**Kick-off: hotel delivery robot**

Our customer rents robots to hotels. Each takes goods from reception to guests' doors, rides lifts alone and returns to its dock. Units change hotels often, get hit by luggage trolleys and are repaired on site. We plan 3,000 a year.

**Goods**
- Up to four rooms a trip; each guest reaches only their own goods. Staff can join spaces for an item 300 mm wide.
- At least 70 litres and 20 kg, with 10 kg on any one floor or shelf.
- A half-litre spill stays in its compartment. Compartments are disinfected between trips without staff.

**Driving**
- 0.8 m/s, 9 hours a charge, indoors, IP20.
- Ramps of 1 in 12, sills of 10 mm, lift gaps of 30 mm.
- At most 520 wide, 620 deep and 1,200 mm high, and 60 kg empty.
- Turns on the spot in a 700 mm passage.
- Open for a guest, it is at most 650 mm wide, and nothing reaches out more than 100 mm ahead of it. Opening takes at most 3 s.

**Safety**
- Stops within 300 mm from full speed on a level floor. A stop button acts without software.
- Anything that closes on a hand gives way.
- It notices people, glass and table tops before touching them.
- Staff can push it away when its battery is flat.

**Existing docks**
- 48 V. A tongue 140 wide and 25 mm high enters from behind at floor level, 60 mm deep, with two contacts on top, 34 mm apart.

**Service**
- Any outer panel is replaced without opening the frame or the goods space.
- The main battery is changed in 15 minutes with hand tools.

The designer's answer:

I size everything at the brief's limits: 60 kg empty plus 20 kg of goods, so 80 kg. On a 1 in 12 ramp that pulls back with 80 × 9.81 × 0.083 = 65 N. Rolling resistance adds about 16 N.

**Turning in 700 mm**

Two driven wheels steer by speed difference, so the axle's position sets the turning circle. With the axle under the middle of the body, the farthest corner of the collision strip is about 305 mm away, which gives a 610 mm circle. An axle 150 mm further back would leave more room for the battery, but the circle would grow to about 880 mm. The axle stays in the middle, with castors at all four corners.

Six wheels on a rigid chassis would hang the drive wheels in the air at the foot of a ramp. At 7°, a margin over 1 in 12, the wheel must drop 190 × sin 7° / 2 = 11.6 mm. I put each wheel on a trailing arm that swings 4.8° each way about a pin 145 mm ahead of the axle, which is 12.1 mm. A spring of 1.9 N/mm, compressed by 33 mm, gives 63 N. Through the lever of 195/145, and with the wheel's own weight, each tyre carries about 120 N.

The motor's reaction adds 86/145 = 0.59 of the traction to the tyre load when driving forward. In reverse it takes that load away, so the robot reverses at 0.3 m/s at most and meets sills nose first.

**Wheels and brakes**

A geared motor in line with the wheel would have under 90 mm between the wheel and the battery's tray. A bought hub motor leaves that room to the arm. The ramp asks (65 + 16) × 0.086 / 2 = 3.5 N m a wheel, of 7 rated. The 172 mm tyre at 89 rpm gives 0.8 m/s. Each hub has a spring-applied brake of 5 N m, where holding on the ramp takes 2.8.

The arm is milled from 6061, and a cap clamps the axle's flats. Two M6 screws at 8 N m pull about 6.7 kN each, 11.2 mm outside the edge of the flat. In 8 mm S355, 30 wide, that is 233 MPa. A 5 mm cap would see about 600 and yield.

The castors are 63 mm twin wheels, 48 mm wide over both, so they cannot drop into a 30 mm gap that they run along. Crossing it, they sink 4 mm.

**Carrying cabins over an open slot**

The lidar must see 270° at shin height, so the body has a 28 mm slot all round its front. Posts in the slot would cast shadows. I stand the cabins on one V-shaped aluminium wall in the blind quarter behind the lidar, with two small spacers and two 20 mm square rear uprights. Above the slot, two 12 × 30 side uprights rise from the floor plate, because the front must stay free for the doors.

The chassis is 4 mm S235, because its nose carries the front castors 140 mm ahead of the nearest posts. I estimate about 230 MPa when it comes off a 15 mm sill laden. S235 yields at 235, too near for an estimate, so the plate must become S355, and strain gauges must confirm it.

**Four doors that stay close**

Drawers would come out by their full 385 mm depth, so it has to be doors: two cabins of 390 × 385 × 300, each halved by a partition that pulls out. Each door wraps a front corner. On a plain hinge at its rear edge, opened by 90°, it would reach 358 mm from the centre, or 716 over both, and sweep about 125 mm ahead. A four-bar linkage lets the leaf step out and turn by only 50°. The crank is 126 mm between centres and swings 80°, and a 64 mm guide link follows. Open, both leaves measure about 570 mm. On the way they come about 46 mm ahead of the body.

A worm gearmotor of 1 N m at 12 rpm drives each crank through a 2 to 1 toothed belt. That gives 1.9 N m after losses, and 80° in 2.2 s. The worm holds the door without a brake, and a clutch slips at 3 N m at the crank. The driver's current limit is 2.8 N m, or 22 N at the crank pin. A solenoid bolt drops into each crank's way, so one guest opens one door.

**Spills, light and skins**

A UV-C lamp shines into each cabin through its back wall. Liners, trays, partitions and inner door panels are therefore ASA, which stands that light better than ABS. A silicone strip closes the slit between the leaves. The floor of each cabin is a tray with a 50 mm rim and a ridge of the same height under the partition.

At 3,000 a year, moulds pay for the shells. Thermoforming could not give their bosses, lugs and screw wells in one shot. Doors, side shells and side skirts are mirrored pairs. All four doors share one inner panel, which is symmetrical top to bottom. Plates and brackets are laser-cut and folded, so they need no press tools. Pulleys are sintered, because the larger one carries a finger that works the door switches.

**Power, stopping and cables**

The 48 V, 12 Ah pack allows 576 / 9 = 64 W on average. Computer, screen, lidar and cameras take 27 W and lifting the brakes 10, which leaves 27 for driving, fans, lamps and losses.

One contact of the stop button feeds the drive relay's coil. The other enables the wheel drivers and feeds the brakes. Neither passes through software. A small standby battery lifts the brakes for pushing when the pack is flat.

The power trunk climbs one edge of the back frame and the data cables the other. Wheel leads have slack for the arms' swing.

**Building and servicing it**

The wheel units go over their posts onto the chassis, then come castors, battery, computer and lidar. The base top plate and slot wall follow, then cabin, doors and deck, twice. Door drives are assembled and belts tensioned on the bench. Shells and head come last. The lower doors' drives are later reached from above, through notches in the upper liner's floor under its tray.

**Check against the brief**

- Four rooms: met. Own goods only: met for a hand, missed for small things. At the back the partition's corner is cut away for lamp and camera, and the gap, about 85 × 90 mm, would let a small hand through. Bars 3 mm thick and 12 mm apart, moulded with the partition, close it: a finger still passes, but nothing thicker than 12 mm comes out there. The nearest bar stands 10 mm ahead of the lens, so lamp and camera are to be tested through them. Near the front, the 28 mm hole by which the partition is pulled out lets fingers through, and goods up to 28 mm thick. A raised grip on each face must replace it. Joined spaces: about 330 mm clear between the open leaves, met, but the item rests on the tray's ridge and rails, 54 mm up, with about 240 mm of height left above them.
- Volume: 90 litres gross, about 80 after corners and trays, met. Payload: laid out for 10 kg a cabin; to be load-tested.
- Half-litre spill: met standing, on the ramp and in a steady stop. With little else aboard the brakes reach 116 / 52.8 = 2.2 m/s². The tray falls forward by 0.01, so the liquid then slopes against it by 2.2 / 9.81 + 0.01 = 0.235. Behind a rim 47 mm above the tray's floor it reaches 47 / 0.235 = 200 mm back, and is about 150 wide: 47 × 200 / 2 × 150 mm³ is 0.7 litres in each half. The ramp tilts it less. A 26 mm rim would keep about a third of a litre in a stop of only 1 m/s², and little more nose down on the ramp. How high a sudden stop splashes is to be tested. From the upper cabin what gets over the rim runs onto the sill, whose kerb turns it outward; from the lower one it runs onto the floor plate above the lidar.
- Disinfection: lamps fitted, dose to be tested.
- Speed: met at 89 rpm, but missed on marble, where the controller holds it slower to stop in time; whether the customer takes that is still to be asked. Nine hours: to be tested.
- Ramp: met, 3.5 N m of 7. Gap: met.
- 10 mm sill: with friction of 0.7 the tyres pull 0.7 × 240 / (1 − 0.7 × 0.59) = 286 N, and the front castors need about 220. To be tested.
- Size: 459 × 553 × 1,081 mm with the collision strip, met. Mass: met. The budget is 48 kg, but my piece-by-piece sum comes to 52.8.
- Turning, 610 mm; open width, 570; swing ahead, 46; opening, 2.3 s with the bolt: all met.
- Stopping: 10 / 0.086 = 116 N on 80 kg gives 0.22 m, but needs friction of 0.68, because braking unloads the tyres. The other 80 mm pass in 0.1 s, and the brakes' freewheel diode makes them bite later: their delay must be measured, and a Zener diode added if it is too long. On wet marble it will slide further. To be tested. Marble floors are therefore marked in each hotel's map, and there the controller keeps it below 0.8 m/s, at a speed found by that test.
- Stop button without software: met. Pushing with a flat pack: met, for 45 minutes on the standby battery.
- Hand in a door: 22 N at the crank pin, but more near the leaf's slow rear edge. To be tested.
- People, glass, table tops: lidar, ultrasonic sensors, and stereo and depth cameras cover them ahead. To be tested. Behind, missed: nothing looks into the lidar's blind quarter as the robot backs onto its dock, so the rear needs sensors of its own.
- IP20: to be tested with the probe.
- Luggage trolleys: not shown. Only the front has a rubber strip, so knocks on the 2.8 mm ABS of sides and rear must be tested before release.
- Lifts: radio fitted, its calls to be tested with each hotel's lifts.
- Dock: the contacts hang 23 mm above the floor with 5 mm of stroke, so the tongue presses them by 2. The fit is met; how they ride up over the tongue's edge is to be tested. A 48 V lithium-ion pack fills at about 54.6 V. If the customer's docks give a plain 48 V, which we have yet to learn, the power board needs a step-up charger.
- Panels: missed for the doors and the waist band. The doors' skins are bonded to the inner panels, and their rods are held between the frame's plates, so a deck must come off. The band's screws lie behind the upper doors, so the goods space must be opened. The other panels need neither, but the camera pod and the side shells are slow, since the head comes off first, and for a shell the fascia and rear covers too. The doors' skins and the band must be screwed on from outside instead, and the doors' stiffness without the bond tested. The band is only 20 mm high, with the deck's edge behind it, so room for its screws has still to be found.
- Battery in 15 minutes: to be tested. Four cover screws, a plug, a cable tie and four tray screws are quick, but the pack leaves downward, so the robot must be raised. A stand therefore comes with the robots. It jacks one up, as 60 kg is too much to lift by hand, and holds it so that it can't tip while hands are under it.

One weakness has no target. A sideways push of 278 × 0.126 / 1 = 35 N at 1 m height lifts two castors, and I estimate that 60 to 70 N tips the empty robot over. The castors cannot stand further out inside the skirts. A leaning guest could pull it over, so the base must widen to the permitted 520 mm, which lets the castors out by up to 30, and carry low ballast within the 60 kg. At 60 kg it then tips at about 60 × 9.81 × 0.156 = 92 N, to be tested, so a hard lean can still pull it over, and the customer must tell us what push it has to stand; its turning circle grows to about 640 mm. How the wider foot meets the shells and the lidar's slot has still to be worked out.

The model that follows has neither the screwed-on door skins and waist band, nor the wider base with its ballast, nor the partitions' raised grips, the rear sensors or the S355 chassis yet. All five changes hold up its release, as do the stand and the speed on marble, and all five must be in before moulds are ordered.

design.py (build123d, millimetres) builds the pieces and their assembly, and ends with product, the parts list, where each made piece names the folder of its shop programs. Its other words: joins: how the copies of a body hold; rolls: how it runs on the floor; order: each copy with the way it comes from, and how far; show: about six seconds of the product at work; along: threaded on before the wire is fixed; bends: pressed aside as the other moves; carries: the load of its use; yearly: how many are made in a year; spec: the ratings, loads, sizes and flows of such a product; tools: tool points with their payload; harnesses: wires and cables with their ends, holds and runs, cut to length. Part 1 of 5:

FILE: design.py
"""Hotel delivery robot: two sprung hub motors, two cabins, four powered doors on four-bar links."""

import math
from functools import cache

from build123d import *


# ---------------------------------------------------------------- skin
SKIN = [  # height, half width, reach to the front, reach to the rear
    (10, 218, 263, 267),
    (82, 222, 268, 272),
    (242, 227, 273, 274.5),
    (420, 229.5, 274.5, 274),
    (581, 229.5, 274.5, 271),
    (750, 228, 272, 263),
    (850, 223, 265, 254),
    (900, 216, 258, 241),
    (943, 209, 249, 219),
    (1000, 202, 231, 187),
    (1030, 198, 221, 176),
    (1052, 191, 211, 168),
    (1070, 177, 197, 156),
    (1088, 150, 170, 132),
]
SKIN_LEVELS = [*range(10, 851, 60), 895, 932, 964, 992, 1016, 1036, 1053, 1067, 1078, 1088]
FULLNESS = 3.8  # exponent of the plan's superellipse
WALL, THIN_WALL = 2.8, 2.5
SEAM, DOOR_GAP = 1, 2.5
DRAFT, SHUT_OFF = 0.6, 3.5  # of walls, and of edges at which a mould's halves meet
TIP_LAND = 0.8  # where a skirt would run out in a feather edge
CORNER_R, WELL_FLOOR_R = 1.5, 0.6  # inside corners of mouldings; a well's floor stays flat under the screw's head
RIM_Z, RIM_TOP, SIDE_RIM_TOP, REAR_RIM_TOP = 22, 82, 72, 108
RIM_RAMP_Y = (-168, -144)  # the rim falls from the front to the sides between these
EDGE_Z, EDGE_H, EDGE_DEPTH, EDGE_END_Y = 34, 20, 14, -190  # the collision strip; it stands 4 ahead of the doors
DOCK_NOTCH = [(128, RIM_Z - 1), (108, 38, 12)]  # the dock's tongue goes in here
BEAD_TOP, BEAD_H = 36, 1.2  # along the foot of the side and rear skirts
SLOT_Z, SLOT_TOP, SLOT_END = 214, 242, 48
FRONT_SEAM_Y, REAR_SEAM_X, REAR_SEAM_Z, ARM_END_Y = -140, 187, 594, -72
WAIST_Z, WAIST_TOP = 571, 591
DOOR_TOP = 942
DOOR_KNEE, DOOR_BROW = (FRONT_SEAM_Y, 845), (-192, 922)  # the upper leaf's rear edge slants between these
DOOR_NOTCH = [(52, 908), (74, 921), (86, 936), (87, 950)]
HEAD_RIDGE_Y, HEAD_RIDGE_R, HEAD_EDGE_R, CROWN_FALL = -19, 62, 16, 3
SCREEN_SLOPE = 29
SCREEN = Plane((0, -125, 1025), x_dir=(1, 0, 0), z_dir=Vector(0, 0, 1).rotate(Axis.X, SCREEN_SLOPE))
SURROUND, SURROUND_T, DISPLAY_GLASS = (350, 200), 2, (217, 128)
COWL_DEPTH = 28
SCOOP_TIP, SCOOP_TIP_R = (-134, 953), 24
SCOOP_LOWER, SCOOP_LOWER_R = [SCOOP_TIP, (-76, 862), (300, 851)], 60
SCOOP_UPPER, SCOOP_UPPER_R = [SCOOP_TIP, (32, 1045), (300, 1054)], 160
BAND_LOWER, BAND_LOWER_R = [(ARM_END_Y, 984), (50, 1023), (300, 1032)], 200
NECK_DEPTH, SHOULDER_SLOPE, BROW_SLOPE = 27, 0.85, 0.4
NECK_DRAW = 1.5  # the neck's mould opens this far above level, 3.2 degrees off the shoulder's seam
STOP_Z, STOP_SEAT_Y, STOP_DISH_D, PANEL_HOLE = 1001, 164, 48, 22.5
STOP_HEAD, STOP_COLLAR = (25, 12), (20, 5)  # across and high: latched, the head still stands out of its dish all round
POWER_BUTTON_Y = 78
SPEAKER_X, SPEAKER_Z, GRILLE_D, GRILLE_PITCH, GRILLE_HOLE = 105, 965, 68, 6.5, 2.5
VENTS = [(x, z) for x in (-126, 126) for z in (524, 776)]
VENT_RINGS, VENT_PITCH, VENT_HOLE = 3, 5.8, 3.5
HATCH, HATCH_R, HATCH_Z, NAIL_NOTCH = (84, 98), 24, 372, (20, 4)
POD, POD_Z, POD_FRONT, POD_BACK, CHIN_Y, CHIN_Z = (166, 40), 946, -272, -226, -255, 911
POD_WINDOW, POD_WINDOW_Y, POD_WINDOW_Z = (76, 16), -257, 929  # open from level to 85 degrees down
SONAR_X, SONAR_Z, SONAR_PITCH, SONAR_D, SONAR_EYE_D = 111, 147, 27, 16, 13
EYE_WALL = Plane((66, -253, 190), x_dir=(0.70, 0.57, 0), z_dir=(0.57, -0.70, 0.42))
EYE_SCOOP = [EYE_WALL, Plane((100, -268, 174), z_dir=(0, -0.17, 1)), Plane((142, -258, 175), z_dir=(-0.18, -0.75, 0.64))]
EYE_SCOOP_R, EYE_CREASE_R = 5, 3
LAMP_H, LAMP_T, FRONT_LAMP_X, REAR_LAMP_X = 8, 6, (160, 210), (104, 163)

# ---------------------------------------------------------------- running gear
WHEEL_D, WHEEL_W, TRACK = 172, 50, 364
AXLE_Z, AXLE_D, AXLE_FLATS = WHEEL_D / 2, 17, 14
SWING_L, SWING = 145, 4.8  # of the trailing arms, each way: 12.1 at the axle, and the foot of a 7 degree ramp takes 11.6
POST_X, POST_Y, POST_D, POST_SEAT, SPIGOT_D, SPIGOT_L = 130, 50, 12, 9, 8.96, 3.5
CARRIER_W, CARRIER_Y, CARRIER_Z, NOSE_L, TAIL_Z = 30, (-157, 66), (-10, 25), 24, 6  # about the axle
CLAMP_L, CLAMP_PITCH, CLAMP_T, CLAMP_THREAD = 50, 32, 8, 14  # the clamp's screws are tightened to 8 N m
PIVOT_D, PIVOT_L, PIVOT_HOLE, PIVOT_BUSH_L, PIVOT_GAP = 10, 55, 9.98, 10, 1.1  # the gap takes a bush's flange
PIVOT_BLOCK, PIVOT_BLOCK_PITCH, PIVOT_BLOCK_THREAD = (12, 36, 25), 24, 12
POST_HOLES, END_THREAD = (18, 17), 16  # front and rear: the arm swings clear of both posts
JAW_Z = 0.5 - AXLE_FLATS / 2  # short of the axle's flat, so that the clamp plate squeezes it
BUFFER_D, BUFFER_T, STOP_WASHER_T, STOP_TUBE, WASHER_T = 24, 4, 2.5, (13, 16), 1.6
SPRING_SEAT_D, SPRING_SEAT_Z = 25, 12
SPRING_WIRE, SPRING_D, SPRING_COILS, SPRING_FREE = 2.2, 22, 16, 146  # 120 N on each tyre at rest; the castors keep 278 N of the empty weight, and stay down under both brakes
CASTOR_X, CASTOR_Y, CASTOR_D, CASTOR_TRAIL, CASTOR_HOLES = 126, 190, 63, 18, (60, 36)
CASTOR_W, CASTOR_TREAD = 48, 12  # twin wheels, wider than a lift's gap

# ---------------------------------------------------------------- frame
PLATE_T, DECK_T, BRACKET_T = 3, 2, 1.5
EDGE_BREAK = 0.3  # on the cut edges of the three large plates, which are drawn square
CHASSIS_TOP, CHASSIS_PLAN = 73, (211, 258, 262)
CHASSIS_T = 4  # its nose carries the front castors over sills
CHASSIS_Z = CHASSIS_TOP - CHASSIS_T
BASE_TOP_Z = SLOT_Z - PLATE_T
FLOOR_TOP = SLOT_TOP + PLATE_T
LEVEL = 347  # from the lower cabin to the upper
DECK_TOP = 583
UPPER_DECK_TOP = DECK_TOP + LEVEL
UPRIGHT, UPRIGHT_X, UPRIGHT_Y = 20, 80, 176
UPRIGHT_FRONT, BACK_Y = UPRIGHT_Y - UPRIGHT / 2, UPRIGHT_Y + UPRIGHT / 2
FLANGE_SCREW = 15  # from a plate's top to the screw in its flange
PLATE_SCREW_Z = [top + FLANGE_SCREW for top in (SLOT_Z, FLOOR_TOP, DECK_TOP)]
STILE, STILE_X, STILE_Y, STILE_TOP, STILE_PITCH = (12, 30), 206, -25, 845, 16
STILE_THREAD, STILE_DECK_Z, STILE_KNEE_Z, REST_Z = 12, 571, (812, 834), (300, 640)
JAMB_Y, JAMB_RIB_Z, JAMB_RIB_H = -126, (252, 915), 14
STUDS = {PLATE_T: (206, JAMB_Y, 262), DECK_T: (STILE_X - STILE[0] / 2, JAMB_Y, 558)}  # a side shell's jamb hangs in keyholes of the floor plate and the middle deck
STUD_D, STUD_HEAD_D, STUD_HEAD_T, STUD_PLAY, STUD_DROP, KEYHOLE_TAB_W = 5.8, 11, 1.5, 0.4, 8, 24
KNEE_PATH, KNEE_SCREW_X = [(213, 800), (213, 859), (145, 927), (116, 927)], 127
SLOT_WALL_PATH = [(-212, 50), (-34, -128), (34, -128), (212, 50)]
SLOT_WALL_T, SLOT_WALL_R = 10, 40
SLOT_WALL_SCREWS = [(side * x, x - 162) for side in (-1, 1) for x in (66, 182)]
FLOOR_SPACERS, FLOOR_FLANGE_X, FLOOR_FLANGE_L = [(x, 85) for x in (-196, 196)], 221, 200
DECK_FLANGE_Y = (-198, 156)
DECK_BAR, DECK_BAR_Y, DECK_BAR_SCREW_X, DECK_BAR_THREAD = (350, 6, 16), -193, (-168, -55, 55, 168), 6
BACK_Z, BACK_TOP, BACK_HALF = 105, 827, 100
BACK_FACE = BACK_Y + BRACKET_T
BACK_SCREW_Z = (116, 300, 545, 780)
ARM_Y, ARMS = 212, [(186, 188, 212), (178, 339, 363), (186, 518, 592), (186, 748, 772), (178, 803, BACK_TOP)]  # reach, foot, top
COVER_SCREW_X, LOWER_COVER_Z, COVER_MAGNET_Z = 168, (351, 571), (815,)
LUG_W, LUG_T = 18, 2
UPPER_COVER_SEATS = [(x, ARM_Y, 582) for x in (147, -147)]  # behind the lower cover
SHELL_REAR_SEATS, SHELL_FRONT_SEAT = [(178, ARM_Y, z) for z in (200, 530, 760)], (196, -135, 192)  # behind the rear covers and the fascia
RIM_SCREW_Z = 52  # clear of the bends of the chassis' tabs
BUMPER_SEATS = [(side * x, y, RIM_SCREW_Z) for x, y in ((75, -250), (190, -170)) for side in (-1, 1)]
REAR_SKIRT_SEATS = [(x, 254, 90) for x in (-70, 70)]
SIDE_SKIRT_SEATS = [(201, -104, RIM_SCREW_Z), (190, 175, RIM_SCREW_Z)]
FASCIA_TAB_X, FASCIA_TAB_Y = 100, -241
FASCIA_SCREW_Z, FASCIA_FOOT_Y = (106, 124), FASCIA_TAB_Y + 17
FASCIA_SEATS = [(x, FASCIA_TAB_Y, z) for x in (-FASCIA_TAB_X, FASCIA_TAB_X) for z in FASCIA_SCREW_Z]
SHELL_TOP_SEAT = (180, -118, 979)
WAIST_SEATS = [(side * x, y, DECK_TOP) for side in (1, -1) for x, y in ((60, -252), (170, -223))]
HEAD_LEG_Y, HEAD_TOP = 141, 1051
NECK_SEATS = [(x, HEAD_LEG_Y, STOP_Z) for x in (-41, 41)]  # they take a slap on the stop button into the head bracket
POD_SEATS = [(x, -245, POD_Z + 5) for x in (-52, 52)]  # a driver's handle clears the deck
CROWN_SEATS, CROWN_FEET = ([(x, y, HEAD_TOP + PLATE_T) for x in (-70, 70) for y in rows] for rows in ((58, 118), (-20, 14)))
CROWN_PLATE, CROWN_PLATE_Y = (164, 162), 49
BAND_SEATS = [(x, HEAD_LEG_Y, 1038) for x in (-84, 84)]
HEAD_PLATE_DEPTH = 17.5  # under the screen's face
HEAD_FEET = [(-25, -203), (25, -203), (-59, 153), (59, 153)]
COWL_SCREWS = [(x, y) for x in (-145, 145) for y in (-45, 45)]
DISPLAY_BODY, DISPLAY_SCREWS = (244, 150), [(x, y) for x in (-105, 105) for y in (-55, 55)]

# ---------------------------------------------------------------- cabins and doors
CABIN_W, CABIN_D, CABIN_H, LINER_WALL = 390, 385, 300, 3
LINER_R = (26, 54, 18)  # at the floor, the ceiling and the back
CABIN_FRONT, CABIN_Z = -228, 253.5
CABIN_BACK = CABIN_FRONT + CABIN_D
FITTING_Y, FITTING_T = CABIN_BACK + 9.5, 10  # fans, lamp and camera sit on the liner's back
LINER_BOSSES = [(x, z) for x in (-52, 52) for z in (40, 190)]
FAN_X, FAN_Z, FAN_HOLES, UV_Z, UV_HOLES, GOODS_EYE_Z, GOODS_EYE_HOLES = 126, 200, 32, 228, 96, 258, 34
PADS, PAD_HEIGHTS = [(22, -205), (76, -5)], {0: (6, 8), LEVEL: (15, 17)}  # the liner's draft lifts its floor toward the back
GATE_Z, GATE_HOLE = CABIN_H / 2, 10  # the back frame leaves the stub of a liner's sprue free
GROOVE_W, GROOVE_DEPTH, GROOVE_END = 12, 3, 135
MOUTH_PLAN = (184, 229, 229)
SERVICE_NOTCH_X, SERVICE_NOTCH_Y = (42, 166), -48  # in the liner's floor, over a door's belt, switches and lock
SILL_PLAN, KERB_W, KERB_H = (218, 220, 220), 2, 1.2  # the waist band reaches under the tray's lip, and its kerb turns drips outward
DRIP_RIM, DRIP_GAP, DRIP_SEAL = 50, 2.1, (5, 3)  # each half of a tray keeps 0.7 litres in a stop of 2.2 m/s2
DRIP_BACK, DRIP_R = 155.2, (24, 16)
DRIP_FRONT = [(146, -226, 100), (172, -146, 5), (200, -146)]  # clear of the doors' sweep and the guide rods
DRIP_SCREW, DRIP_BAY_W, DRIP_STANDOFFS = (112, -209), 11, {0: 12, LEVEL: 20}
SPINE_W, SPINE_RAIL, PARTITION_T = 10, (2, 4), 3
GUARD_T, GUARD_Y, GUARD_Z = 3, (112, 142), (240, 255, 270, 285)  # bars in the partition's cut corner, 12 apart and 12 off the liner's back
CRANK_PIVOT, CRANK_PIN = Vector(120, -153), Vector(30, -241)
GUIDE_PIVOT, GUIDE_PIN = Vector(185, -158), Vector(153, -214)
CRANK_L = (CRANK_PIN - CRANK_PIVOT).length
CRANK_SHUT = math.degrees(math.atan2(CRANK_PIN.Y - CRANK_PIVOT.Y, CRANK_PIN.X - CRANK_PIVOT.X))
CRANK_SWING = 80
GUIDE_NECK, GUIDE_LINK_W = [(0, 0), (-24, 22), (-43, 2)], 11  # the crook that passes round the side shell's edge
FOOT_LINK_W = 18  # bears the leaf, and 100 N of a hand on it; straight, so that a door is lowered past the liner
LINK_T, LOW_LINK_Z, TOP_LINK_Z = 3, 246, 558
PIN_D, PIN_L, PIN_HOLE, SHAFT_D = 6, 12, 5.98, 8
PANEL_PLAN, PANEL_END_Y, PANEL_H = (207, 249, 249), -198, 305.8  # 1.2 of end play between the links
PANEL_LIP_PLAN = tuple(size + 1 for size in MOUTH_PLAN)  # pushed in, the lips meet the liner's mouth
SEAL, SEAL_WALL, SEAL_X, SEAL_Y = (8, 304, 7), 0.5, 2.8, -241  # a hollow D on each right leaf, against the UV light: the left leaf flattens it by 1.4, with about 5 N
LEAF_RIBS = [(5, -246), (165, -212)]
PANEL_Z = LOW_LINK_Z + LINK_T + 1 + PANEL_H / 2
PANEL_SEATS = [(x, y, z) for x, y in ((35, -252), (135, -241)) for z in (-80, 80)]
BELT_PITCH, BELT_L, BELT_W, BIG_TEETH, SMALL_TEETH, BELT_CENTRES = 3, 300, 6, 60, 30, 81.2  # HTD 3M
WEB_Z, TEETH_Z, TEETH_TOP = 0.6, 2.6, 9.2  # above the deck
SHAFT_FLAT, MOTOR_SHAFT_D, MOTOR_FLAT, MOTOR_SOCKET_X = 3.2, 6, 2.5, 68
SET_SCREW_Z, SET_SCREW_L, SET_SCREW_R = 5, 6, 11  # in the crank's pulley, tapped from this radius inward
MOTOR_HOLES = [(x, y) for x in (-24, 24) for y in (-9, 9)]  # clear of pulley and belt, so that they are tightened under tension
MOTOR_PULLEY_TOP = TEETH_TOP + 2
MOTOR_CLIP_D, MOTOR_CLIP_Z = 4, MOTOR_PULLEY_TOP + 0.25
HOUSING_D, HOUSING_H, HOUSING_SPIGOT, HOUSING_PCD = 38, 20, 20, 30
HOUSING_FLANGE = (-DECK_T - 4, -DECK_T)
BEARING_D, BEARING_W, BEARING_SEAT = 16, 5, 15.99  # ball bearing 688 in an M7 seat
BUSH_PLAY = 0.15  # 0.06 of it is left when the bush is pressed in
SHAFT_TOP, CLIP_Z, CLIP_D, CLIP_GROOVE_W = 12, TEETH_TOP + 0.25, 6, 0.8  # DIN 6799
GUIDE_ROD_L = DECK_TOP - SLOT_TOP - 1
GUIDE_BUSH_TOP, GUIDE_BUSH_FOOT = LOW_LINK_Z + LEVEL - DECK_TOP, TOP_LINK_Z + LINK_T + 0.5 - DECK_TOP  # a lifted door meets the foot after 0.5
GUIDE_BUSH_D, GUIDE_BUSH_HOLE, GUIDE_BUSH_LEAD_INS, GUIDE_CLIP_D, GUIDE_GROOVE_W = 17, 13.5, (1, 0.4), 12, 1.5
GUIDE_BUSH_SEAT, GUIDE_BUSH_STEM = GUIDE_BUSH_HOLE + 0.06, GUIDE_BUSH_HOLE - 0.1
FINGER_R, FINGER_W, CRANK_W = 39, 6, 16
SWITCH_R, SWITCH_HOLES, SWITCH_H = 43, [(-4.75, 8.9), (4.75, 8.9)], 6.4
PLUNGER_X, PLUNGER_TRAVEL, PLUNGER_SPARE = -7.6, 0.8, 1.2
LOCK_R, LOCK_D, LOCK_FLANGE, LOCK_HOLES = 66, 16, (34, 16, 4), [(-13, 0), (13, 0)]
BOLT_D, BOLT_PLAY, LOCK_STROKE = 5, 1.2, 5  # the bolt drops within 1 degree of shut

# ---------------------------------------------------------------- electrics
BATTERY, BATTERY_Z, BATTERY_PAD = (130, 260, 90), 30, (80, 230, 6)
BATTERY_LEAD_X, BATTERY_NOTCH = -24, (32, 35)  # the pack's own lead and its plug go down through the chassis with it
TRAY_X, TRAY_FLANGE_X = 67, 89
TRAY_SCREWS, LID_SCREWS = ([(x, y) for x in (-80, 80) for y in (-reach, reach)] for reach in (70, 110))
LID_TOP = BATTERY_Z + BATTERY[2] + 4 + BRACKET_T
LIDAR_Y, LIDAR_Z, LIDAR_D, LIDAR_HOLES = -175, 186, 50, 44
LIDAR_FEET = [(x, LIDAR_Y + y) for x in (-80, 80) for y in (-20, 20)]
STEREO_WEB_Y, STEREO_WEB_TOP, STEREO_WING_W, STEREO_FEET = -257, 160, 26, [(-13, -240), (13, -240)]
DEPTH_TAB_Y, DEPTH_TAB_ANGLE, DEPTH_TAB_REACH = -233, 40, 26.5  # the camera looks 50 degrees down
EDGE_SOCKET_X, EDGE_HOLE_Y = 40, -232
RESISTOR, RESISTOR_AT, RESISTOR_HOLES = (50, 29, 16), (114, 229), [(-19.85, 10.7), (19.85, -10.7)]  # the 50 W aluminium case
STANDBY, STANDBY_AT, STANDBY_HOLES = (54, 24, 50), (-114, 226), 62  # ten AAA cells on end, in a case with two lugs
COMPUTER, COMPUTER_Y = (100, 90, 36), -62
COMPUTER_SCREWS = [(x, COMPUTER_Y + y) for x in (-55, 55) for y in (-32, 32)]
DOCK_Y, DOCK_HOLES = 222, 76
SERVICE_Y, SERVICE_HALF, MAGNET_PITCH = 250, 40, 76
SERVICE_SEATS = {piece: (x, SERVICE_Y, HATCH_Z + z) for piece, x, z in (("Main switch", -17, 15), ("Push-mode switch", 17, 15), ("Charge socket", 0, -16))}
SERVICE_FEET = [(side * (SERVICE_HALF + 12), HATCH_Z + z) for side in (-1, 1) for z in (-34, 34)]
SPEAKER_Y, SPEAKER_HOLES = 128, 36
STEREO, STEREO_HOLES, DEPTH_CAMERA, RADIO = (36, 14, 10), 26, (80, 17, 12), (90, 60, 24)
RADIO_AT, LIGHT_STRIP = (-110, 45), (140, 10, 3)
STOP_L, STOP_STROKE, PANEL_DEVICE_L = 42, 4, 32
BOARD_T, STANDOFF_D, STANDOFF_L, TIE_MOUNT_H = 1.6, 4.2, 8, 3.6
POWER_BOARD, POWER_BOARD_Z = (140, 130), 201
MOTION_BOARD, MOTION_BOARD_Y = (110, 80), 80
DOOR_BOARD, DOOR_BOARD_Z = (120, 70), (656, 742)
BOARD_HOLE_INSET, BOARD_CORNER_R = 5, 3
BASE_LINK = [
    "+12V", "GND", "+5V", "LAMPS", "CANH", "CANL", "ENABLE", "LIFT", "PRECHARGE",
    "STOP_SENSE", "RUN_SENSE", "BAT_SENSE", "DRIVE_SENSE", "DOCK_SENSE", "AMPS_SENSE", "PLUG_SENSE",
]
DOOR_BUS = ["+24V", "GND", "CANH", "CANL", "GND"]
WHEEL_BUS, LAMP_PAIR = ["CANH", "RUN", "{}_DRIVE", "CANL", "BRAKE", "GND"], ["+12V_LAMPS", "LAMPS"]
DOOR_PINS = ["{}_MOTOR1", "{}_MOTOR2", "+3V3", "GND", "{}_HALL1", "{}_HALL2", "+24V", "{}_LOCK", "+3V3", "{}_BOLTED", "+3V3", "{}_SHUT", "+3V3", "{}_OPEN"]
PINS = {  # the nets of each board's connectors, from pin 1 on
    "Power board": {
        "J1": ["GND", "BAT"], "J2": ["FUSED", "SYSTEM"], "J3": ["GND", "DOCK"], "J4": ["GND", "PLUGGED", "CHARGE"],
        "J5": [pin.format("RIGHT") for pin in WHEEL_BUS], "J6": [pin.format("LEFT") for pin in WHEEL_BUS], "J7": BASE_LINK, "J8": DOOR_BUS,
        "J9": ["+12V_HEAD", "GND", "+12V_STOP", "STOP", "+12V_STOP", "RUN"], "J10": LAMP_PAIR, "J11": LAMP_PAIR, "J12": ["DOORS", "DUMP"],
        "J13": ["+12V_LOOP", "+12V_STOP", "STANDBY", "BRAKE"], "J14": ["+12V_CELLS", None, "GND"],
    },
    "Motion board": {
        "J1": BASE_LINK, "J2": ["+12V", "GND", "CANH", "CANL"],
        "J3": ["+5V", "GND", "RIGHT_PING", "RIGHT_ECHO", *LAMP_PAIR, "EDGE", "GND"], "J4": ["+5V", "GND", "LEFT_PING", "LEFT_ECHO", *LAMP_PAIR],
    },
    "Door board": {
        "J1": DOOR_BUS, "J2": DOOR_BUS, "J3": [pin.format("A") for pin in DOOR_PINS], "J4": [pin.format("B") for pin in DOOR_PINS],
        "J5": ["+24V", "FANS", "+24V", "FANS", "+24V", "UV"],
    },
}

# ---------------------------------------------------------------- standards
PITCH = {2: 0.4, 3: 0.5, 4: 0.7, 5: 0.8, 6: 1}
BUTTON_HEAD = {3: (5.7, 1.65, 2), 4: (7.6, 2.2, 2.5), 5: (9.5, 2.75, 3), 6: (10.5, 3.3, 4)}  # ISO 7380: across, high, key
E_CLIPS = {4: (9, 0.7), 6: (12, 0.7), 12: (23, 1.3)}  # DIN 6799, by groove: across, thick
COUNTERSINK, SUNK = 6.9, 0.09  # for the head of ISO 10642 M3, and how far that then lies under the face
CLINCH = {3: (6.3, 4.2), 4: (7.9, 5.4), 5: (8.7, 6.4)}  # body, shank

SIDES = (1, -1)  # right and left, seen from the front
LEVELS = (0, LEVEL)
FAR = 400
X, Y, Z = Vector(1, 0, 0), Vector(0, 1, 0), Vector(0, 0, 1)
ON_BASE = (Align.CENTER, Align.CENTER, Align.MIN)
CUT, KEEP = Mode.SUBTRACT, Mode.INTERSECT


# ================================================================ features
def tan(degrees):
    return math.tan(math.radians(degrees))


def handed(point, side):
    """A point or direction of the right side, on the given side."""
    x, y, z = Vector(point)
    return Vector(side * x, y, z)


def facing(at, way):
    """A place whose z points the given way."""
    way = Vector(way).normalized()
    return Location(Plane(Vector(at), x_dir=X if abs(way.X) < 1e-6 else Z.cross(way), z_dir=way))


def square(pitch_x, pitch_y=None):
    return [(x * pitch_x / 2, y * (pitch_y or pitch_x) / 2) for x in (-1, 1) for y in (-1, 1)]


def pair(pitch):
    return [(-pitch / 2, 0), (pitch / 2, 0)]


def board_holes(size):
    return square(size[0] - 2 * BOARD_HOLE_INSET, size[1] - 2 * BOARD_HOLE_INSET)


def block(xs, ys, zs, mode=Mode.ADD):
    with Locations((sum(xs) / 2, sum(ys) / 2, sum(zs) / 2)):
        Box(*(abs(b - a) for a, b in (xs, ys, zs)), mode=mode)


def disc(d, z0, z1, mode=Mode.ADD):
    with Locations((0, 0, (z0 + z1) / 2)):
        Cylinder(d / 2, abs(z1 - z0), mode=mode)


def drill(points, way, d, reach=4):
    """Holes that run the given reach to both sides of each point."""
    with Locations([facing(p, way) for p in points]):
        Cylinder(d / 2, 2 * reach, mode=CUT)


def pierce(points, z, d):
    """Holes through a level plate."""
    drill([(x, y, z) for x, y, *_ in points], Z, d)


def outline(corners):
    """A face through corners (u, v) or (u, v, radius)."""
    face = Face(Wire.make_polygon([c[:2] for c in corners]))
    for u, v, radius in (c for c in corners if len(c) == 3):
        face = face.fillet_2d(radius, [face.vertices().sort_by_distance((u, v, 0))[0]])
    return face if face.normal_at().Z > 0 else -face


def prism(face, plane, start, end):
    return Solid.extrude(plane.offset(start) * face, plane.z_dir * (end - start))


def across(corners, start=-FAR, end=FAR):
    """An outline (y, z) drawn from the side and run along x."""
    return prism(outline(corners), Plane.YZ, start, end)


def turned(corners, mode=Mode.ADD):
    """A profile (radius, z) revolved about z."""
    revolve(Plane.XZ * outline(corners), Axis.Z, mode=mode)


def strip(path, t, radius=None):
    """The section of sheet or bar bent along a centre line, with an inside radius of one thickness unless given."""
    radius, points = radius or t, [Vector(p) for p in path]
    normals = [Z.cross(b - a).normalized() for a, b in zip(points, points[1:])]
    flanks = {1: [], -1: []}
    for p, before, after in zip(points, normals[:1] + normals, normals + normals[-1:]):
        mitre, turn = (before + after) / (1 + before.dot(after)), before.cross(after).Z
        for side, flank in flanks.items():
            corner = tuple(p + mitre * (side * t / 2))[:2]
            flank.append(corner if abs(turn) < 1e-6 else (*corner, radius if turn * side > 0 else radius + t))
    return outline(flanks[1] + flanks[-1][::-1])


def symmetric(path):
    return [(-u, *rest) for u, *rest in path[::-1]] + list(path)


def flange(seat, way, top, t, width=18, past=9):
    """A relieved tab bent square from a level plate; its outer face looks the given way and holds the seat."""
    x, y, z = seat
    upright = Plane((x, y, top - t / 2), x_dir=way, z_dir=Vector(way).cross(Z))
    height = z - top + t / 2
    add(prism(outline([(-3 * t, -t), (40, -t), (40, t), (-3 * t, t)]), upright, -width / 2 - 1.2 * t, width / 2 + 1.2 * t), mode=CUT)
    add(prism(strip([(-4 * t, 0), (-t / 2, 0), (-t / 2, height + math.copysign(past, height))], t), upright, -width / 2, width / 2))


def taper(at, way, d, length, draft=DRAFT, start=0):
    """A drafted pin of diameter d at its start."""
    return Solid.make_cone(d / 2, d / 2 + length * tan(draft), length, Plane(Vector(at) + Vector(way) * start, z_dir=way))


def sunk(corners, top, foot, draft):
    """A plan that has its size at the top, and narrows downward by its draft."""
    solid = prism(outline(corners), Plane.XY, foot, top)
    return solid.draft(solid.faces().filter_by(Plane.XY, reverse=True), Plane.XY.offset(top), -draft)


def creases(solid):
    """The edges at which two faces meet at an angle."""
    normals = {}
    for face in solid.faces():
        for edge in face.edges():
            normals.setdefault(edge, []).append(face.normal_at(edge @ 0.5))
    return ShapeList(edge for edge, sides in normals.items() if sides[0].get_angle(sides[-1]) > 10)


def bosses(seats, way, form, pilot=3.4, d=8.4):
    """Cored screw bosses from their seats out to the wall of a shell."""
    add([taper(seat, way, d, 60) & form(WALL / 2) for seat in seats])
    add([taper(seat, way, pilot, 60, -DRAFT) & form(WALL + 0.2) for seat in seats], mode=CUT)


def blend(solids):
    """Adds solids to a wall, with a radius at their roots."""
    add(solids)
    fillet(edges(Select.NEW), CORNER_R)


def well_bore(seat, way, d=9):
    bore = taper(seat, way, d, 60, start=THIN_WALL)
    return bore.fillet(WELL_FLOOR_R, bore.edges().filter_by(GeomType.CIRCLE).sort_by(SortBy.RADIUS)[:1])


def wells(seats, way, form):
    """Sunk seats for M4 screws that go in from outside."""
    blend([taper(seat, way, 13.6, 60) & form(WALL / 2) for seat in seats])
    add([well_bore(seat, way) for seat in seats], mode=CUT)
    drill(seats, way, 4.5)


def lug(seat, way):
    """A drafted blade from a side shell's wall; it lies on the seat, and its screw's head looks the given way."""
    tip = Plane(Vector(seat) + way * (LUG_T / 2) - X * (LUG_W / 2), x_dir=Y, z_dir=X) * Face.make_rect(LUG_T - 0.26, LUG_W)
    add(Solid.extrude_taper(tip, X * 60, -DRAFT) & skin(WALL / 2))


def rosette(rings, pitch):
    """Centres of a round patch of holes."""
    return [Vector()] + [Vector(k * pitch, 0).rotate(Axis.Z, 60 * i / k) for k in range(1, rings + 1) for i in range(6 * k)]


def honeycomb(rings, pitch):
    """Centres of a six-sided patch of holes."""
    steps = range(-rings, rings + 1)
    return [(X * i + X.rotate(Axis.Z, 60) * k) * pitch for i in steps for k in steps if abs(i + k) <= rings]


def grille(d, pitch):
    """Centres of rows of holes that fill a circle."""
    count = int(d / 2 / pitch)
    grid = [Vector(i, k) * pitch for i in range(-count, count + 1) for k in range(-count, count + 1)]
    return [p for p in grid if p.length < d / 2]


# ================================================================ master forms
def skin_row(z):
    """Half width, front and rear at a height, on curves that never overshoot the rows."""
    k = max(i for i, row in enumerate(SKIN[:-1]) if i == 0 or row[0] <= z)
    step = SKIN[k + 1][0] - SKIN[k][0]
    t, sizes = (z - SKIN[k][0]) / step, []
    for column in (1, 2, 3):
        rates = [(b[column] - a[column]) / (b[0] - a[0]) for a, b in zip(SKIN, SKIN[1:])]
        slopes = [rates[0], *(2 * p * q / (p + q) if p * q > 0 else 0 for p, q in zip(rates, rates[1:])), rates[-1]]
        ease = t * t * (3 - 2 * t)
        sizes.append(SKIN[k][column] * (1 - ease) + SKIN[k + 1][column] * ease + step * t * (1 - t) * (slopes[k] * (1 - t) - slopes[k + 1] * t))
    return sizes


def plan_point(degrees, half, front, rear):
    c, s = math.cos(math.radians(degrees)), math.sin(math.radians(degrees))
    reach = (abs(c) ** FULLNESS + abs(s) ** FULLNESS) ** (-1 / FULLNESS)
    return Vector(half * c * reach, (rear if s > 0 else front) * s * reach)


def plan(half, front, rear):
    """The body's rounded plan."""
    return Face(Wire([Edge.make_spline([plan_point(-90 + 11.25 * k, half, front, rear) for k in range(32)], periodic=True, parameters=list(range(33)))]))


def slab(sizes, z0, z1):
    return prism(plan(*sizes), Plane.XY, z0, z1)


def front_y(x, z):
    half, front, _ = skin_row(z)
    return -front * (1 - abs(x / half) ** FULLNESS) ** (1 / FULLNESS)


def rear_y(x, z):
    _, front, rear = skin_row(z)
    return -front_y(x, z) * rear / front


@cache
def skin(inset=0):
    """The tower, or what lies the given depth under its surface."""
    sections = []
    for z in SKIN_LEVELS:
        sizes = [size - inset * math.hypot(1, above - size) for size, above in zip(skin_row(z), skin_row(z + 1))]
        sections.append(Pos(0, 0, z) * plan(*sizes).outer_wire())
    return Solid.make_loft(sections)


def screen_z(y, depth=0):
    return SCREEN.origin.Z + (y - SCREEN.origin.Y) * tan(SCREEN_SLOPE) - depth / SCREEN.z_dir.Z


def crown_z(y):
    return screen_z(HEAD_RIDGE_Y) - (y - HEAD_RIDGE_Y) * tan(CROWN_FALL)


@cache
def head(inset=0):
    """The tower's top: the screen's slope, the crown behind it, and a round edge."""
    ridge_y = HEAD_RIDGE_Y + inset * tan((SCREEN_SLOPE - CROWN_FALL) / 2)
    foot = DOOR_TOP - 40
    with BuildPart() as form:
        add(across([(-290, foot), (-290, screen_z(-290, inset)), (ridge_y, screen_z(ridge_y, inset), HEAD_RIDGE_R - inset), (290, crown_z(290) - inset), (290, foot)]))
        add(skin(inset), mode=KEEP)
        fillet([e for e in form.edges() if e.bounding_box().min.Z > foot + 20], HEAD_EDGE_R - inset)
    return form.part.solid()


def rounded_path(path, radius, lift=0):
    (y0, z0), (y1, z1), (y2, z2) = path
    return [(y0, z0 + lift), (y1, z1 + lift, radius), (y2, z2 + lift)]


def within(path, radius, y, z):
    """How far a point lies inside a rounded corner."""
    a, b, c = (Vector(p) for p in path)
    turn = math.copysign(1, (b - a).cross(c - b).Z)
    first, second = (Z.cross(run).normalized() * turn for run in (b - a, c - b))
    offset = Vector(y, z) - b - (first + second) * (radius / (1 + first.dot(second)))
    if offset.dot(b - a) > 0 > offset.dot(c - b):
        return radius - offset.length
    return radius + min(offset.dot(first), offset.dot(second))


def neck_point(degrees, z):
    """The tower's surface, sunk between the shoulder and the brow."""
    row = skin_row(z)
    y = plan_point(degrees, *row).Y
    shoulder = SHOULDER_SLOPE * within(SCOOP_LOWER, SCOOP_LOWER_R, y, z)
    brow = BROW_SLOPE * within(SCOOP_UPPER, SCOOP_UPPER_R, y, z)
    floor = NECK_DEPTH - (z - 900) / 8 + (y - 100) / 40
    depth = -3 * math.log(sum(math.exp(-d / 3) for d in (shoulder, brow, floor)))
    return plan_point(degrees, row[0] - depth, row[1], row[2] - depth) + Z * z


@cache
def neck_grid():
    rows, angles = [], [-42 + 132 * (k / 25 + (k / 25) ** 2) / 2 for k in range(26)]
    for z in range(836, 1065, 9):
        points = [(neck_point(a, z), neck_point(a + 0.1, z), neck_point(a, z + 0.2)) for a in angles + [180 - a for a in angles[-2::-1]]]
        rows.append([(p, (along - p).cross(up - p).normalized()) for p, along, up in points])
    return rows


@cache
def neck(inset=0):
    sections = []
    for row in neck_grid():
        points = [p - Vector(n.X, n.Y) * (inset / (1 - n.Z**2)) for p, n in row]
        sections.append(Wire([Edge.make_spline(points, parameters=list(range(len(points)))), Edge.make_line(points[-1], points[0])]))
    return Solid.make_loft(sections)


@cache
def nose(inset=0):
    """The base's front: a deck that falls forward, with a faceted scoop, blended at its rim, for each stereo camera."""
    top = SLOT_Z - inset
    with BuildPart() as form:
        add(across([(-100, RIM_Z), (-100, top + 1.6), (-300, top - 6.4), (-300, RIM_Z)]))
        add(skin(inset), mode=KEEP)
        fillet([e for e in form.edges() if e.center().Z > top - 10 and e.center().Y < -110], 7 - inset)
        scoop = Solid.make_box(260, 140, 90, Plane((0, -320, 150)))
        for facet in EYE_SCOOP:
            scoop = scoop.split(facet.offset(-inset), Keep.TOP)
        scoop = scoop.fillet(EYE_CREASE_R + inset, [e for e in scoop.edges() if sum(facet.offset(-inset).contains(e.center(), 0.01) for facet in EYE_SCOOP) == 2])
        add([scoop, scoop.mirror(Plane.YZ)], mode=CUT)
        fillet(form.edges(Select.NEW), EYE_SCOOP_R - inset)
    return form.part.solid()


def hollow(form):
    """Leaves of the present stock only the wall of a master form."""
    add(form(), mode=KEEP)
    add(form(WALL), mode=CUT)


def ribs(way, spans, heights):
    """Level ribs, 7 high, behind a panel that is drawn the given way."""
    upright = Plane((0, 0, 0), x_dir=way, z_dir=way.cross(Z))
    for z in heights:
        wall = skin_row(z)[0 if way == X else 2]
        blade = outline([(wall - 30, z - 0.55), (wall, z - 0.9), (wall, z + 0.9), (wall - 30, z + 0.55)])
        add((prism(blade, upright, *spans) & skin(WALL / 2)) - skin(WALL + 7))


# ================================================================ shells
def finish_leaf(level):
    """Wall, four bosses, and two ribs to which the inner panel is bonded, so that the door is a closed box."""
    hollow(skin)
    for x, y in LEAF_RIBS:
        rib = outline([(x - 1.2, y - 45), (x + 1.2, y - 45), (x + 0.7, y), (x - 0.7, y)])
        add((prism(rib, Plane.XY, CABIN_Z + level, CABIN_Z + level + CABIN_H - 20) & skin(WALL / 2)) - slab(PANEL_PLAN, 0, DOOR_TOP))
    bosses([(x, y, PANEL_Z + level + z) for x, y, z in PANEL_SEATS], -Y, skin)


@cache
def make_lower_leaf_right():
    with BuildPart() as leaf:
        block((DOOR_GAP / 2, FAR), (-FAR, FRONT_SEAM_Y - SEAM), (SLOT_TOP, WAIST_Z - SEAM))
        finish_leaf(0)
    return leaf.part


def leaf_trim():
    """All that lies ahead of the leaves' rear edge."""
    edge = [(FRONT_SEAM_Y, 0), (*DOOR_KNEE, 60), (*DOOR_BROW, 40), (DOOR_BROW[0], 1100)]
    return across([(-FAR, 0), *((y - SEAM, *rest) for y, *rest in edge), (-FAR, 1100)])


@cache
def make_upper_leaf_right():
    with BuildPart() as leaf:
        block((DOOR_GAP / 2, FAR), (-FAR, 0), (WAIST_TOP + SEAM, DOOR_TOP))
        add(leaf_trim(), mode=KEEP)
        add(prism(outline(symmetric([(*DOOR_NOTCH[0], 20), (*DOOR_NOTCH[1], 20), *DOOR_NOTCH[2:]])), Plane.XZ, 0, FAR), mode=CUT)
        finish_leaf(LEVEL)
    return leaf.part


SHELL_LUGS = [(SHELL_FRONT_SEAT, -Y), *((seat, Y) for seat in SHELL_REAR_SEATS)]


@cache
def make_side_shell_right(drilled=True):
    with BuildPart() as shell:
        brow_y, foot = DOOR_BROW[0] + SEAM, SIDE_RIM_TOP + SEAM
        front = [(FRONT_SEAM_Y + SEAM, foot), (FRONT_SEAM_Y + SEAM, DOOR_KNEE[1], 60), (brow_y, DOOR_BROW[1], 40)]
        arm = [(y, screen_z(y, COWL_DEPTH + SEAM)) for y in (brow_y, ARM_END_Y)]
        under_arm = (ARM_END_Y, SCOOP_TIP[1] + (ARM_END_Y - SCOOP_TIP[0]) * tan(SCREEN_SLOPE))
        add(across([*front, *arm, under_arm, (*SCOOP_TIP, SCOOP_TIP_R), *rounded_path(SCOOP_LOWER, SCOOP_LOWER_R)[1:], (300, foot)], 100))
        block((0, REAR_SEAM_X + SEAM / 2), (100, FAR), (0, 900), CUT)
        add(across([(-FAR, SLOT_Z), (SLOT_END, SLOT_Z, 4), (SLOT_END, SLOT_TOP, 4), (-FAR, SLOT_TOP)]), mode=CUT)
        hollow(skin)
        # ribs, screw bosses, lugs, and two rests on the side upright
        ribs(X, (-150, 125), (140, 275, 400, 520, 680, 770))
        jamb = outline([(190, JAMB_Y - 0.55), (226, JAMB_Y - 0.95), (226, JAMB_Y + 0.95), (190, JAMB_Y + 0.55)])
        add((prism(jamb, Plane.XY, *JAMB_RIB_Z) & skin(WALL / 2)) - skin(WALL + JAMB_RIB_H))
        bosses([SHELL_TOP_SEAT], X, skin)
        bosses(STUDS.values(), X, skin, d=9.4)
        for seat, way in SHELL_LUGS:
            lug(seat, way)
            if drilled:
                drill([seat], way, 4.5)
        bosses([(STILE_X + STILE[0] / 2, STILE_Y, z) for z in REST_Z], X, skin, 4.2, 7.6)
    return shell.part


def lidar_notch():
    radius = LIDAR_D / 2 + 1
    front, rear = LIDAR_Y - radius, FRONT_SEAM_Y + 10
    flank = [(radius - 0.5, front, radius - 1), (radius - 0.5 + (rear - front) * tan(SHUT_OFF), rear)]
    return prism(outline(symmetric(flank)), Plane.XY, SLOT_Z - 12, SLOT_TOP)


def under_rim(lift=0):
    """All that lies under the bumper's top edge."""
    end = SIDE_RIM_TOP - (FRONT_SEAM_Y - RIM_RAMP_Y[1]) * tan(SHUT_OFF)
    edge = [(FRONT_SEAM_Y, end), (RIM_RAMP_Y[1], SIDE_RIM_TOP), (RIM_RAMP_Y[0], RIM_TOP), (-FAR, RIM_TOP)]
    return across([(-FAR, 0), (FRONT_SEAM_Y, 0), *((y, z + lift) for y, z in edge)])


def make_fascia(drilled=True):
    with BuildPart() as fascia:
        block((-FAR, FAR), (-FAR, FRONT_SEAM_Y), (SIDE_RIM_TOP, SLOT_TOP))
        add(under_rim(SEAM), mode=CUT)
        hollow(nose)
        add(lidar_notch(), mode=CUT)
        with BuildSketch(Plane.XZ.offset(232)):
            with Locations([(side * EYE_WALL.origin.X, EYE_WALL.origin.Z) for side in SIDES]):
                SlotOverall(26, 8)
        extrude(amount=34.5, mode=CUT)
        bosses(FASCIA_SEATS, -Y, nose)
        if drilled:
            with Locations([sonar_place(side) * Pos(eye) for side in SIDES for eye in pair(SONAR_PITCH)]):
                Cylinder(SONAR_D / 2, 14, mode=CUT)
    return fascia.part


def sonar_place(side):
    """On the fascia between a sensor's two eyes, z outward."""
    a, b = (Vector(x, front_y(x, SONAR_Z), SONAR_Z) for x in (SONAR_X - SONAR_PITCH / 2, SONAR_X + SONAR_PITCH / 2))
    return facing(handed((a + b) / 2, side), handed((b - a).cross(Z), side))


LAMP_SEATS = {  # front and rear; the front ones lie on the bumper's draft
    -1: Pos(0, RIM_RAMP_Y[0], RIM_TOP - LAMP_H / 2) * Rot(DRAFT, 0, 0) * Pos(0, -RIM_RAMP_Y[0]),
    1: Pos(0, 0, REAR_RIM_TOP - LAMP_H / 2),
}
BUMPER_NOTCH_X = (FRONT_LAMP_X[0], FAR)  # a front lamp's notch runs out through the flank


def lamp_notches(span, way):
    near, far = -way * (RIM_RAMP_Y[0] + 0.3), way * FAR
    section = [(near, -LAMP_H / 2), (far, -LAMP_H / 2), (far, LAMP_H), (near, LAMP_H)]
    return [LAMP_SEATS[way] * across(section, side * (span[0] - 0.3), side * (span[1] + 0.3)) for side in SIDES]


EDGE_SOCKET = (EDGE_SOCKET_X, front_y(EDGE_SOCKET_X, EDGE_Z) + 0.3, EDGE_Z)


def make_bumper():
    with BuildPart() as bumper:
        add(under_rim())
        split(bisect_by=Plane.XY.offset(RIM_Z))
        add(lamp_notches(BUMPER_NOTCH_X, -1), mode=CUT)
        hollow(skin)
        wells(BUMPER_SEATS, -Y, skin)
        drill([EDGE_SOCKET], Y, 10)  # the collision strip's plug passes
    return bumper.part


@cache
def beaded(inset=0):
    """The tower's foot with the bead that runs round it; the inside is plain."""
    if inset:
        return skin(inset)
    rows = [(RIM_Z - 1, BEAD_H), (BEAD_TOP - 4, BEAD_H), (BEAD_TOP + 4, -BEAD_H)]
    return skin() + Solid.make_loft([Pos(0, 0, z) * plan(*(size + proud for size in skin_row(z))).outer_wire() for z, proud in rows], ruled=True)


@cache
def make_side_skirt_right():
    with BuildPart() as skirt:
        seam_x, front = REAR_SEAM_X + SEAM / 2, FRONT_SEAM_Y + SEAM
        tip = [(rear_y(seam_x + TIP_LAND, z), z) for z in (RIM_Z, (RIM_Z + SIDE_RIM_TOP) / 2, SIDE_RIM_TOP)]
        add(across([(front, RIM_Z), *tip, (front, SIDE_RIM_TOP)], seam_x))
        hollow(beaded)
        wells(SIDE_SKIRT_SEATS, X, skin)
    return skirt.part


def rear_panel(z0, z1):
    block((SEAM / 2 - REAR_SEAM_X, REAR_SEAM_X - SEAM / 2), (100, FAR), (z0, z1))


def make_rear_skirt():
    with BuildPart() as skirt:
        rear_panel(RIM_Z, REAR_RIM_TOP)
        add(lamp_notches(REAR_LAMP_X, 1), mode=CUT)
        add(prism(outline(symmetric(DOCK_NOTCH)), Plane.XZ, -FAR, 0), mode=CUT)
        hollow(beaded)
        wells(REAR_SKIRT_SEATS, Y, skin)
    return skirt.part


def hatch_prism(grow):
    half_w, half_h = (size / 2 + grow for size in HATCH)
    return prism(outline(symmetric([(half_w, HATCH_Z - half_h, HATCH_R + grow), (half_w, HATCH_Z + half_h, HATCH_R + grow)])), Plane.XZ, -FAR, -200)


def hatch_recess(grow):
    """The hatch's outline, and the nail notch over it."""
    half, edge = NAIL_NOTCH[0] / 2 + grow, HATCH_Z + HATCH[1] / 2
    return hatch_prism(grow) + prism(outline(symmetric([(half, HATCH_Z), (half, edge + NAIL_NOTCH[1] + grow, 3)])), Plane.XZ, -FAR, -200)


def vents(centres):
    drill([(x + p.X, 260, z + p.Y) for x, z in centres for p in honeycomb(VENT_RINGS, VENT_PITCH)], Y, VENT_HOLE, 20)


def make_lower_rear_cover():
    with BuildPart() as cover:
        rear_panel(REAR_RIM_TOP + SEAM, REAR_SEAM_Z - SEAM / 2)
        hollow(skin)
        add((hatch_recess(2) & skin(WALL / 2)) - skin(WALL + 2.2))  # the hatch's ledge
        add([hatch_recess(0) - skin(WALL + 0.2), hatch_prism(-4)], mode=CUT)
        vents([v for v in VENTS if v[1] < REAR_SEAM_Z])
        ribs(Y, (-125, 125), (160, 280, 460))
        wells(cover_seats(LOWER_COVER_Z), Y, skin)
    return cover.part


def cover_seats(heights):
    return [(side * COVER_SCREW_X, ARM_Y, z) for side in SIDES for z in heights]


def magnet_bosses(seats):
    bosses(seats, Y, skin, 7, 11)
    drill(seats, Y, 8.1, 3)


def cover_foot_plan(x, y):
    flank = [(LUG_W / 2 + run * tan(SHUT_OFF), y + run) for run in (-1, 100)]
    return Pos(x, 0) * prism(outline(symmetric(flank)), Plane.XY, 0, DOOR_TOP)


def cover_foot(x, y, z):
    """Reaches forward from the upper cover's lower edge, and down the back frame's arm."""
    edge, reach = REAR_SEAM_Z + SEAM / 2, 50
    knee = edge - reach * tan(DRAFT)
    section = [(y, z - LUG_W / 2), (y + THIN_WALL, z - LUG_W / 2), (y + THIN_WALL, knee, 1), (y + reach, edge), (y + reach, edge + THIN_WALL), (y, knee + THIN_WALL, 3)]
    return across(section) & cover_foot_plan(x, y) & skin(WALL / 2)


def make_upper_rear_cover():
    with BuildPart() as cover:
        rear_panel(REAR_SEAM_Z + SEAM / 2, 900)
        add(across([*SCOOP_LOWER, (300, 1000)]), mode=CUT)
        hollow(skin)
        vents([v for v in VENTS if v[1] > REAR_SEAM_Z])
        ribs(Y, (-125, 125), (610, 700, 830))
        add([cover_foot(*seat) for seat in UPPER_COVER_SEATS])
        drill(UPPER_COVER_SEATS, Y, 4.5)
        magnet_bosses(cover_seats(COVER_MAGNET_Z))
    return cover.part


def magnet_seats():
    return [(0, SERVICE_Y, HATCH_Z + z) for z, _ in pair(MAGNET_PITCH)]


def make_hatch():
    with BuildPart() as hatch:
        add(hatch_prism(-0.7))
        hollow(skin)
        magnet_bosses(magnet_seats())
    return hatch.part

def stop_dish(grow=0):
    return taper((0, STOP_SEAT_Y - grow, STOP_Z), Y, STOP_DISH_D - 6 + 2 * grow, 40, 10)


def neck_trim():
    tip = (SCOOP_TIP[0] + SEAM, SCOOP_TIP[1] - 0.2)
    under_arm = (ARM_END_Y, tip[1] + (ARM_END_Y - tip[0]) * tan(SCREEN_SLOPE))
    return across([(*tip, SCOOP_TIP_R), *rounded_path(SCOOP_LOWER, SCOOP_LOWER_R, 0.8)[1:], *rounded_path(BAND_LOWER, BAND_LOWER_R, -0.5)[::-1], under_arm])


def above(path, radius, lift=0):
    """All that lies over one of the head's seams."""
    return across([*rounded_path(path, radius, lift), (300, 1110), (path[0][0], 1110)])


NECK_PULL = Y.rotate(Axis.X, NECK_DRAW)


def make_neck_cover(drilled=True):
    with BuildPart() as cover:
        add(neck_trim())
        hollow(neck)
        add(stop_dish(THIN_WALL) & neck(WALL / 2))
        add(stop_dish(), mode=CUT)
        if drilled:
            drill([(0, STOP_SEAT_Y, STOP_Z)], Y, PANEL_HOLE)  # IEC 60947 22 mm panel hole
        drill([(side * SPEAKER_X + p.X, 175, SPEAKER_Z + p.Y) for side in SIDES for p in grille(GRILLE_D, GRILLE_PITCH)], NECK_PULL, GRILLE_HOLE, 40)
        bosses([Vector(seat) - NECK_PULL for seat in NECK_SEATS], NECK_PULL, neck)
        drill([Vector(seat) - Y for seat in NECK_SEATS], Y, 10, 1)  # their ends lie flat on the head bracket
    return cover.part


def make_light_band():
    with BuildPart() as band:
        add(above(BAND_LOWER, BAND_LOWER_R))
        add(above(SCOOP_UPPER, SCOOP_UPPER_R, -SEAM / 2), mode=CUT)
        block((-FAR, FAR), (-FAR, ARM_END_Y + SEAM), (900, 1120), CUT)
        hollow(neck)
        bosses(BAND_SEATS, Y, neck)
    return band.part


def make_crown(drilled=True):
    with BuildPart() as crown:
        add(above(SCOOP_UPPER, SCOOP_UPPER_R))
        block((-FAR, FAR), (-FAR, ARM_END_Y + SEAM / 2), (900, 1120), CUT)
        split(bisect_by=SCREEN.offset(-COWL_DEPTH - SEAM), keep=Keep.BOTTOM)
        hollow(head)
        if drilled:
            drill([(0, POWER_BUTTON_Y, crown_z(POWER_BUTTON_Y))], Z, PANEL_HOLE, 8)
        bosses(CROWN_SEATS, Z, head)
    return crown.part


def surround_prism(grow, start, end):
    half_w, half_h = (size / 2 + grow for size in SURROUND)
    return prism(plan(half_w, half_h, half_h), SCREEN, start, end)


def cowl_trim():
    """All that lies over the doors, the pod and the side shells."""
    seam = [(y, screen_z(y, COWL_DEPTH)) for y in (DOOR_BROW[0], 100)]
    half_w, half_h = ((size + SEAM) / 2 for size in POD)
    lean = half_h * tan(SHUT_OFF)
    slot = outline(symmetric([(half_w + lean, POD_Z - half_h), (half_w - lean, POD_Z + half_h, half_h)]))
    return across([(-FAR, DOOR_TOP + 1.5), (DOOR_BROW[0], DOOR_TOP + 1.5), *seam, (-FAR, seam[1][1])]) - prism(slot, Plane.XZ, -POD_BACK - 1, FAR)


def make_head_cowl():
    """Built about the screen's middle, z out of the glass."""
    with BuildPart() as cowl:
        add(cowl_trim())
        hollow(head)
        add(surround_prism(2.3, -SURROUND_T - 3, -SURROUND_T))  # the floor under the surround
        add(surround_prism(0.3, -SURROUND_T, 5), mode=CUT)
        with Locations(SCREEN.offset(-SURROUND_T)):
            Box(DISPLAY_BODY[0] + 2, DISPLAY_BODY[1] + 2, 10, mode=CUT)
            with Locations(COWL_SCREWS):
                CounterSinkHole(1.7, COUNTERSINK / 2, 5, 90)
    return Part([cowl.part.solid().transform_shape(SCREEN.forward_transform)])


def make_screen_surround():
    with BuildPart() as surround:
        add(slab((SURROUND[0] / 2, SURROUND[1] / 2, SURROUND[1] / 2), -SURROUND_T, 0))
        Box(DISPLAY_GLASS[0] + 0.6, DISPLAY_GLASS[1] + 0.6, 10, mode=CUT)
    return surround.part


@cache
def pod(inset=0):
    """The capsule and the chin under it."""
    back = Plane.XZ.offset(-POD_BACK - 4 * inset)
    with BuildPart() as form:
        with BuildSketch(back):
            with Locations((0, POD_Z)):
                SlotOverall(POD[0] - 2 * inset, POD[1] - 2 * inset)
        extrude(amount=POD_BACK - POD_FRONT + 3 * inset, taper=1)
        fillet(form.faces().sort_by(Axis.Y)[0].edges(), 15 - inset)
        chin = outline(symmetric([(50 - inset / 3, CHIN_Z + inset, 12), (72 - inset, CHIN_Z + 13 + inset / 2, 6), (72 - inset, POD_Z)]))
        if inset:
            extrude(back * chin, amount=POD_BACK - CHIN_Y + 3 * inset, taper=1)
            fillet(form.edges().sort_by_distance((0, CHIN_Y, CHIN_Z))[0], CORNER_R)
        else:  # the chin runs into the capsule in a cove
            depth = POD_BACK - CHIN_Y + CORNER_R
            cove = POD_Z - POD[1] / 2 + depth * tan(1) + 0.05
            jaw = extrude(back * chin, amount=depth, taper=1, mode=Mode.PRIVATE)
            add(jaw - across([(CHIN_Y, 0), (CHIN_Y, cove, CORNER_R), (-FAR, cove), (-FAR, 0)]))
    return form.part.solid()


@cache
def pod_window():
    """The depth camera looks down through this."""
    with BuildPart() as opening:
        with BuildSketch(Plane.XZ.offset(-POD_WINDOW_Y)):
            with Locations((0, POD_WINDOW_Z)):
                RectangleRounded(*POD_WINDOW, 3)
        extrude(amount=30, taper=-SHUT_OFF)
    return opening.part.solid()


def make_camera_pod():
    with BuildPart() as cup:
        add(pod())
        add([pod(WALL), pod_window()], mode=CUT)
        bosses(POD_SEATS, -Y, pod)
    return cup.part


@cache
def waist(inset=0, draft=1):
    """The plan at the waist, with draft."""
    sections = []
    for z in (WAIST_Z - 30, WAIST_TOP - inset):
        half, front, _ = (size - inset - (z - WAIST_Z) * tan(draft) for size in skin_row(WAIST_Z))
        sections.append(Pos(0, 0, z) * Rot(0, 0, 180) * plan(half, front, front).outer_wire())
    return Solid.make_loft(sections)


def make_waist_band():
    with BuildPart() as band:
        block((-FAR, FAR), (-FAR, FRONT_SEAM_Y), (WAIST_Z, WAIST_TOP + 5))
        hollow(waist)
        fillet([e for e in band.edges().filter_by_position(Axis.Z, WAIST_Z + 15, WAIST_TOP - 1) if e.center().Y < FRONT_SEAM_Y - 1], CORNER_R)
        add(slab([size + KERB_W for size in SILL_PLAN], WAIST_TOP, WAIST_TOP + KERB_H))
        add(slab(SILL_PLAN, WAIST_Z - 5, WAIST_TOP + 10), mode=CUT)
        block((-FAR, FAR), (FRONT_SEAM_Y, FAR), (WAIST_Z, WAIST_TOP + 5), CUT)
        wells(WAIST_SEATS, Z, waist)
    return band.part


def make_sensor_window():
    with BuildPart() as window:
        with BuildSketch():
            SlotOverall(40, 13)
        extrude(amount=SURROUND_T)
    return window.part


def make_lower_leaf_left():
    return mirror(make_lower_leaf_right(), Plane.YZ)


def make_upper_leaf_left():
    return mirror(make_upper_leaf_right(), Plane.YZ)


def make_side_shell_left():
    return mirror(make_side_shell_right(), Plane.YZ)


def make_side_skirt_left():
    return mirror(make_side_skirt_right(), Plane.YZ)


# ================================================================ frame
def both(points):
    return [handed(p, side) for side in SIDES for p in points]


POSTS = both([(POST_X, -POST_Y), (POST_X, POST_Y)])
PIVOT_BLOCKS = both([(POST_X + x, -SWING_L) for x, _ in pair(CARRIER_W + 2 * PIVOT_GAP + PIVOT_BLOCK[0])])
PIVOT_SCREWS = [at + Y * y for at in PIVOT_BLOCKS for y, _ in pair(PIVOT_BLOCK_PITCH)]
CASTORS = both([(CASTOR_X, -CASTOR_Y, CHASSIS_Z), (CASTOR_X, CASTOR_Y, CHASSIS_Z)])
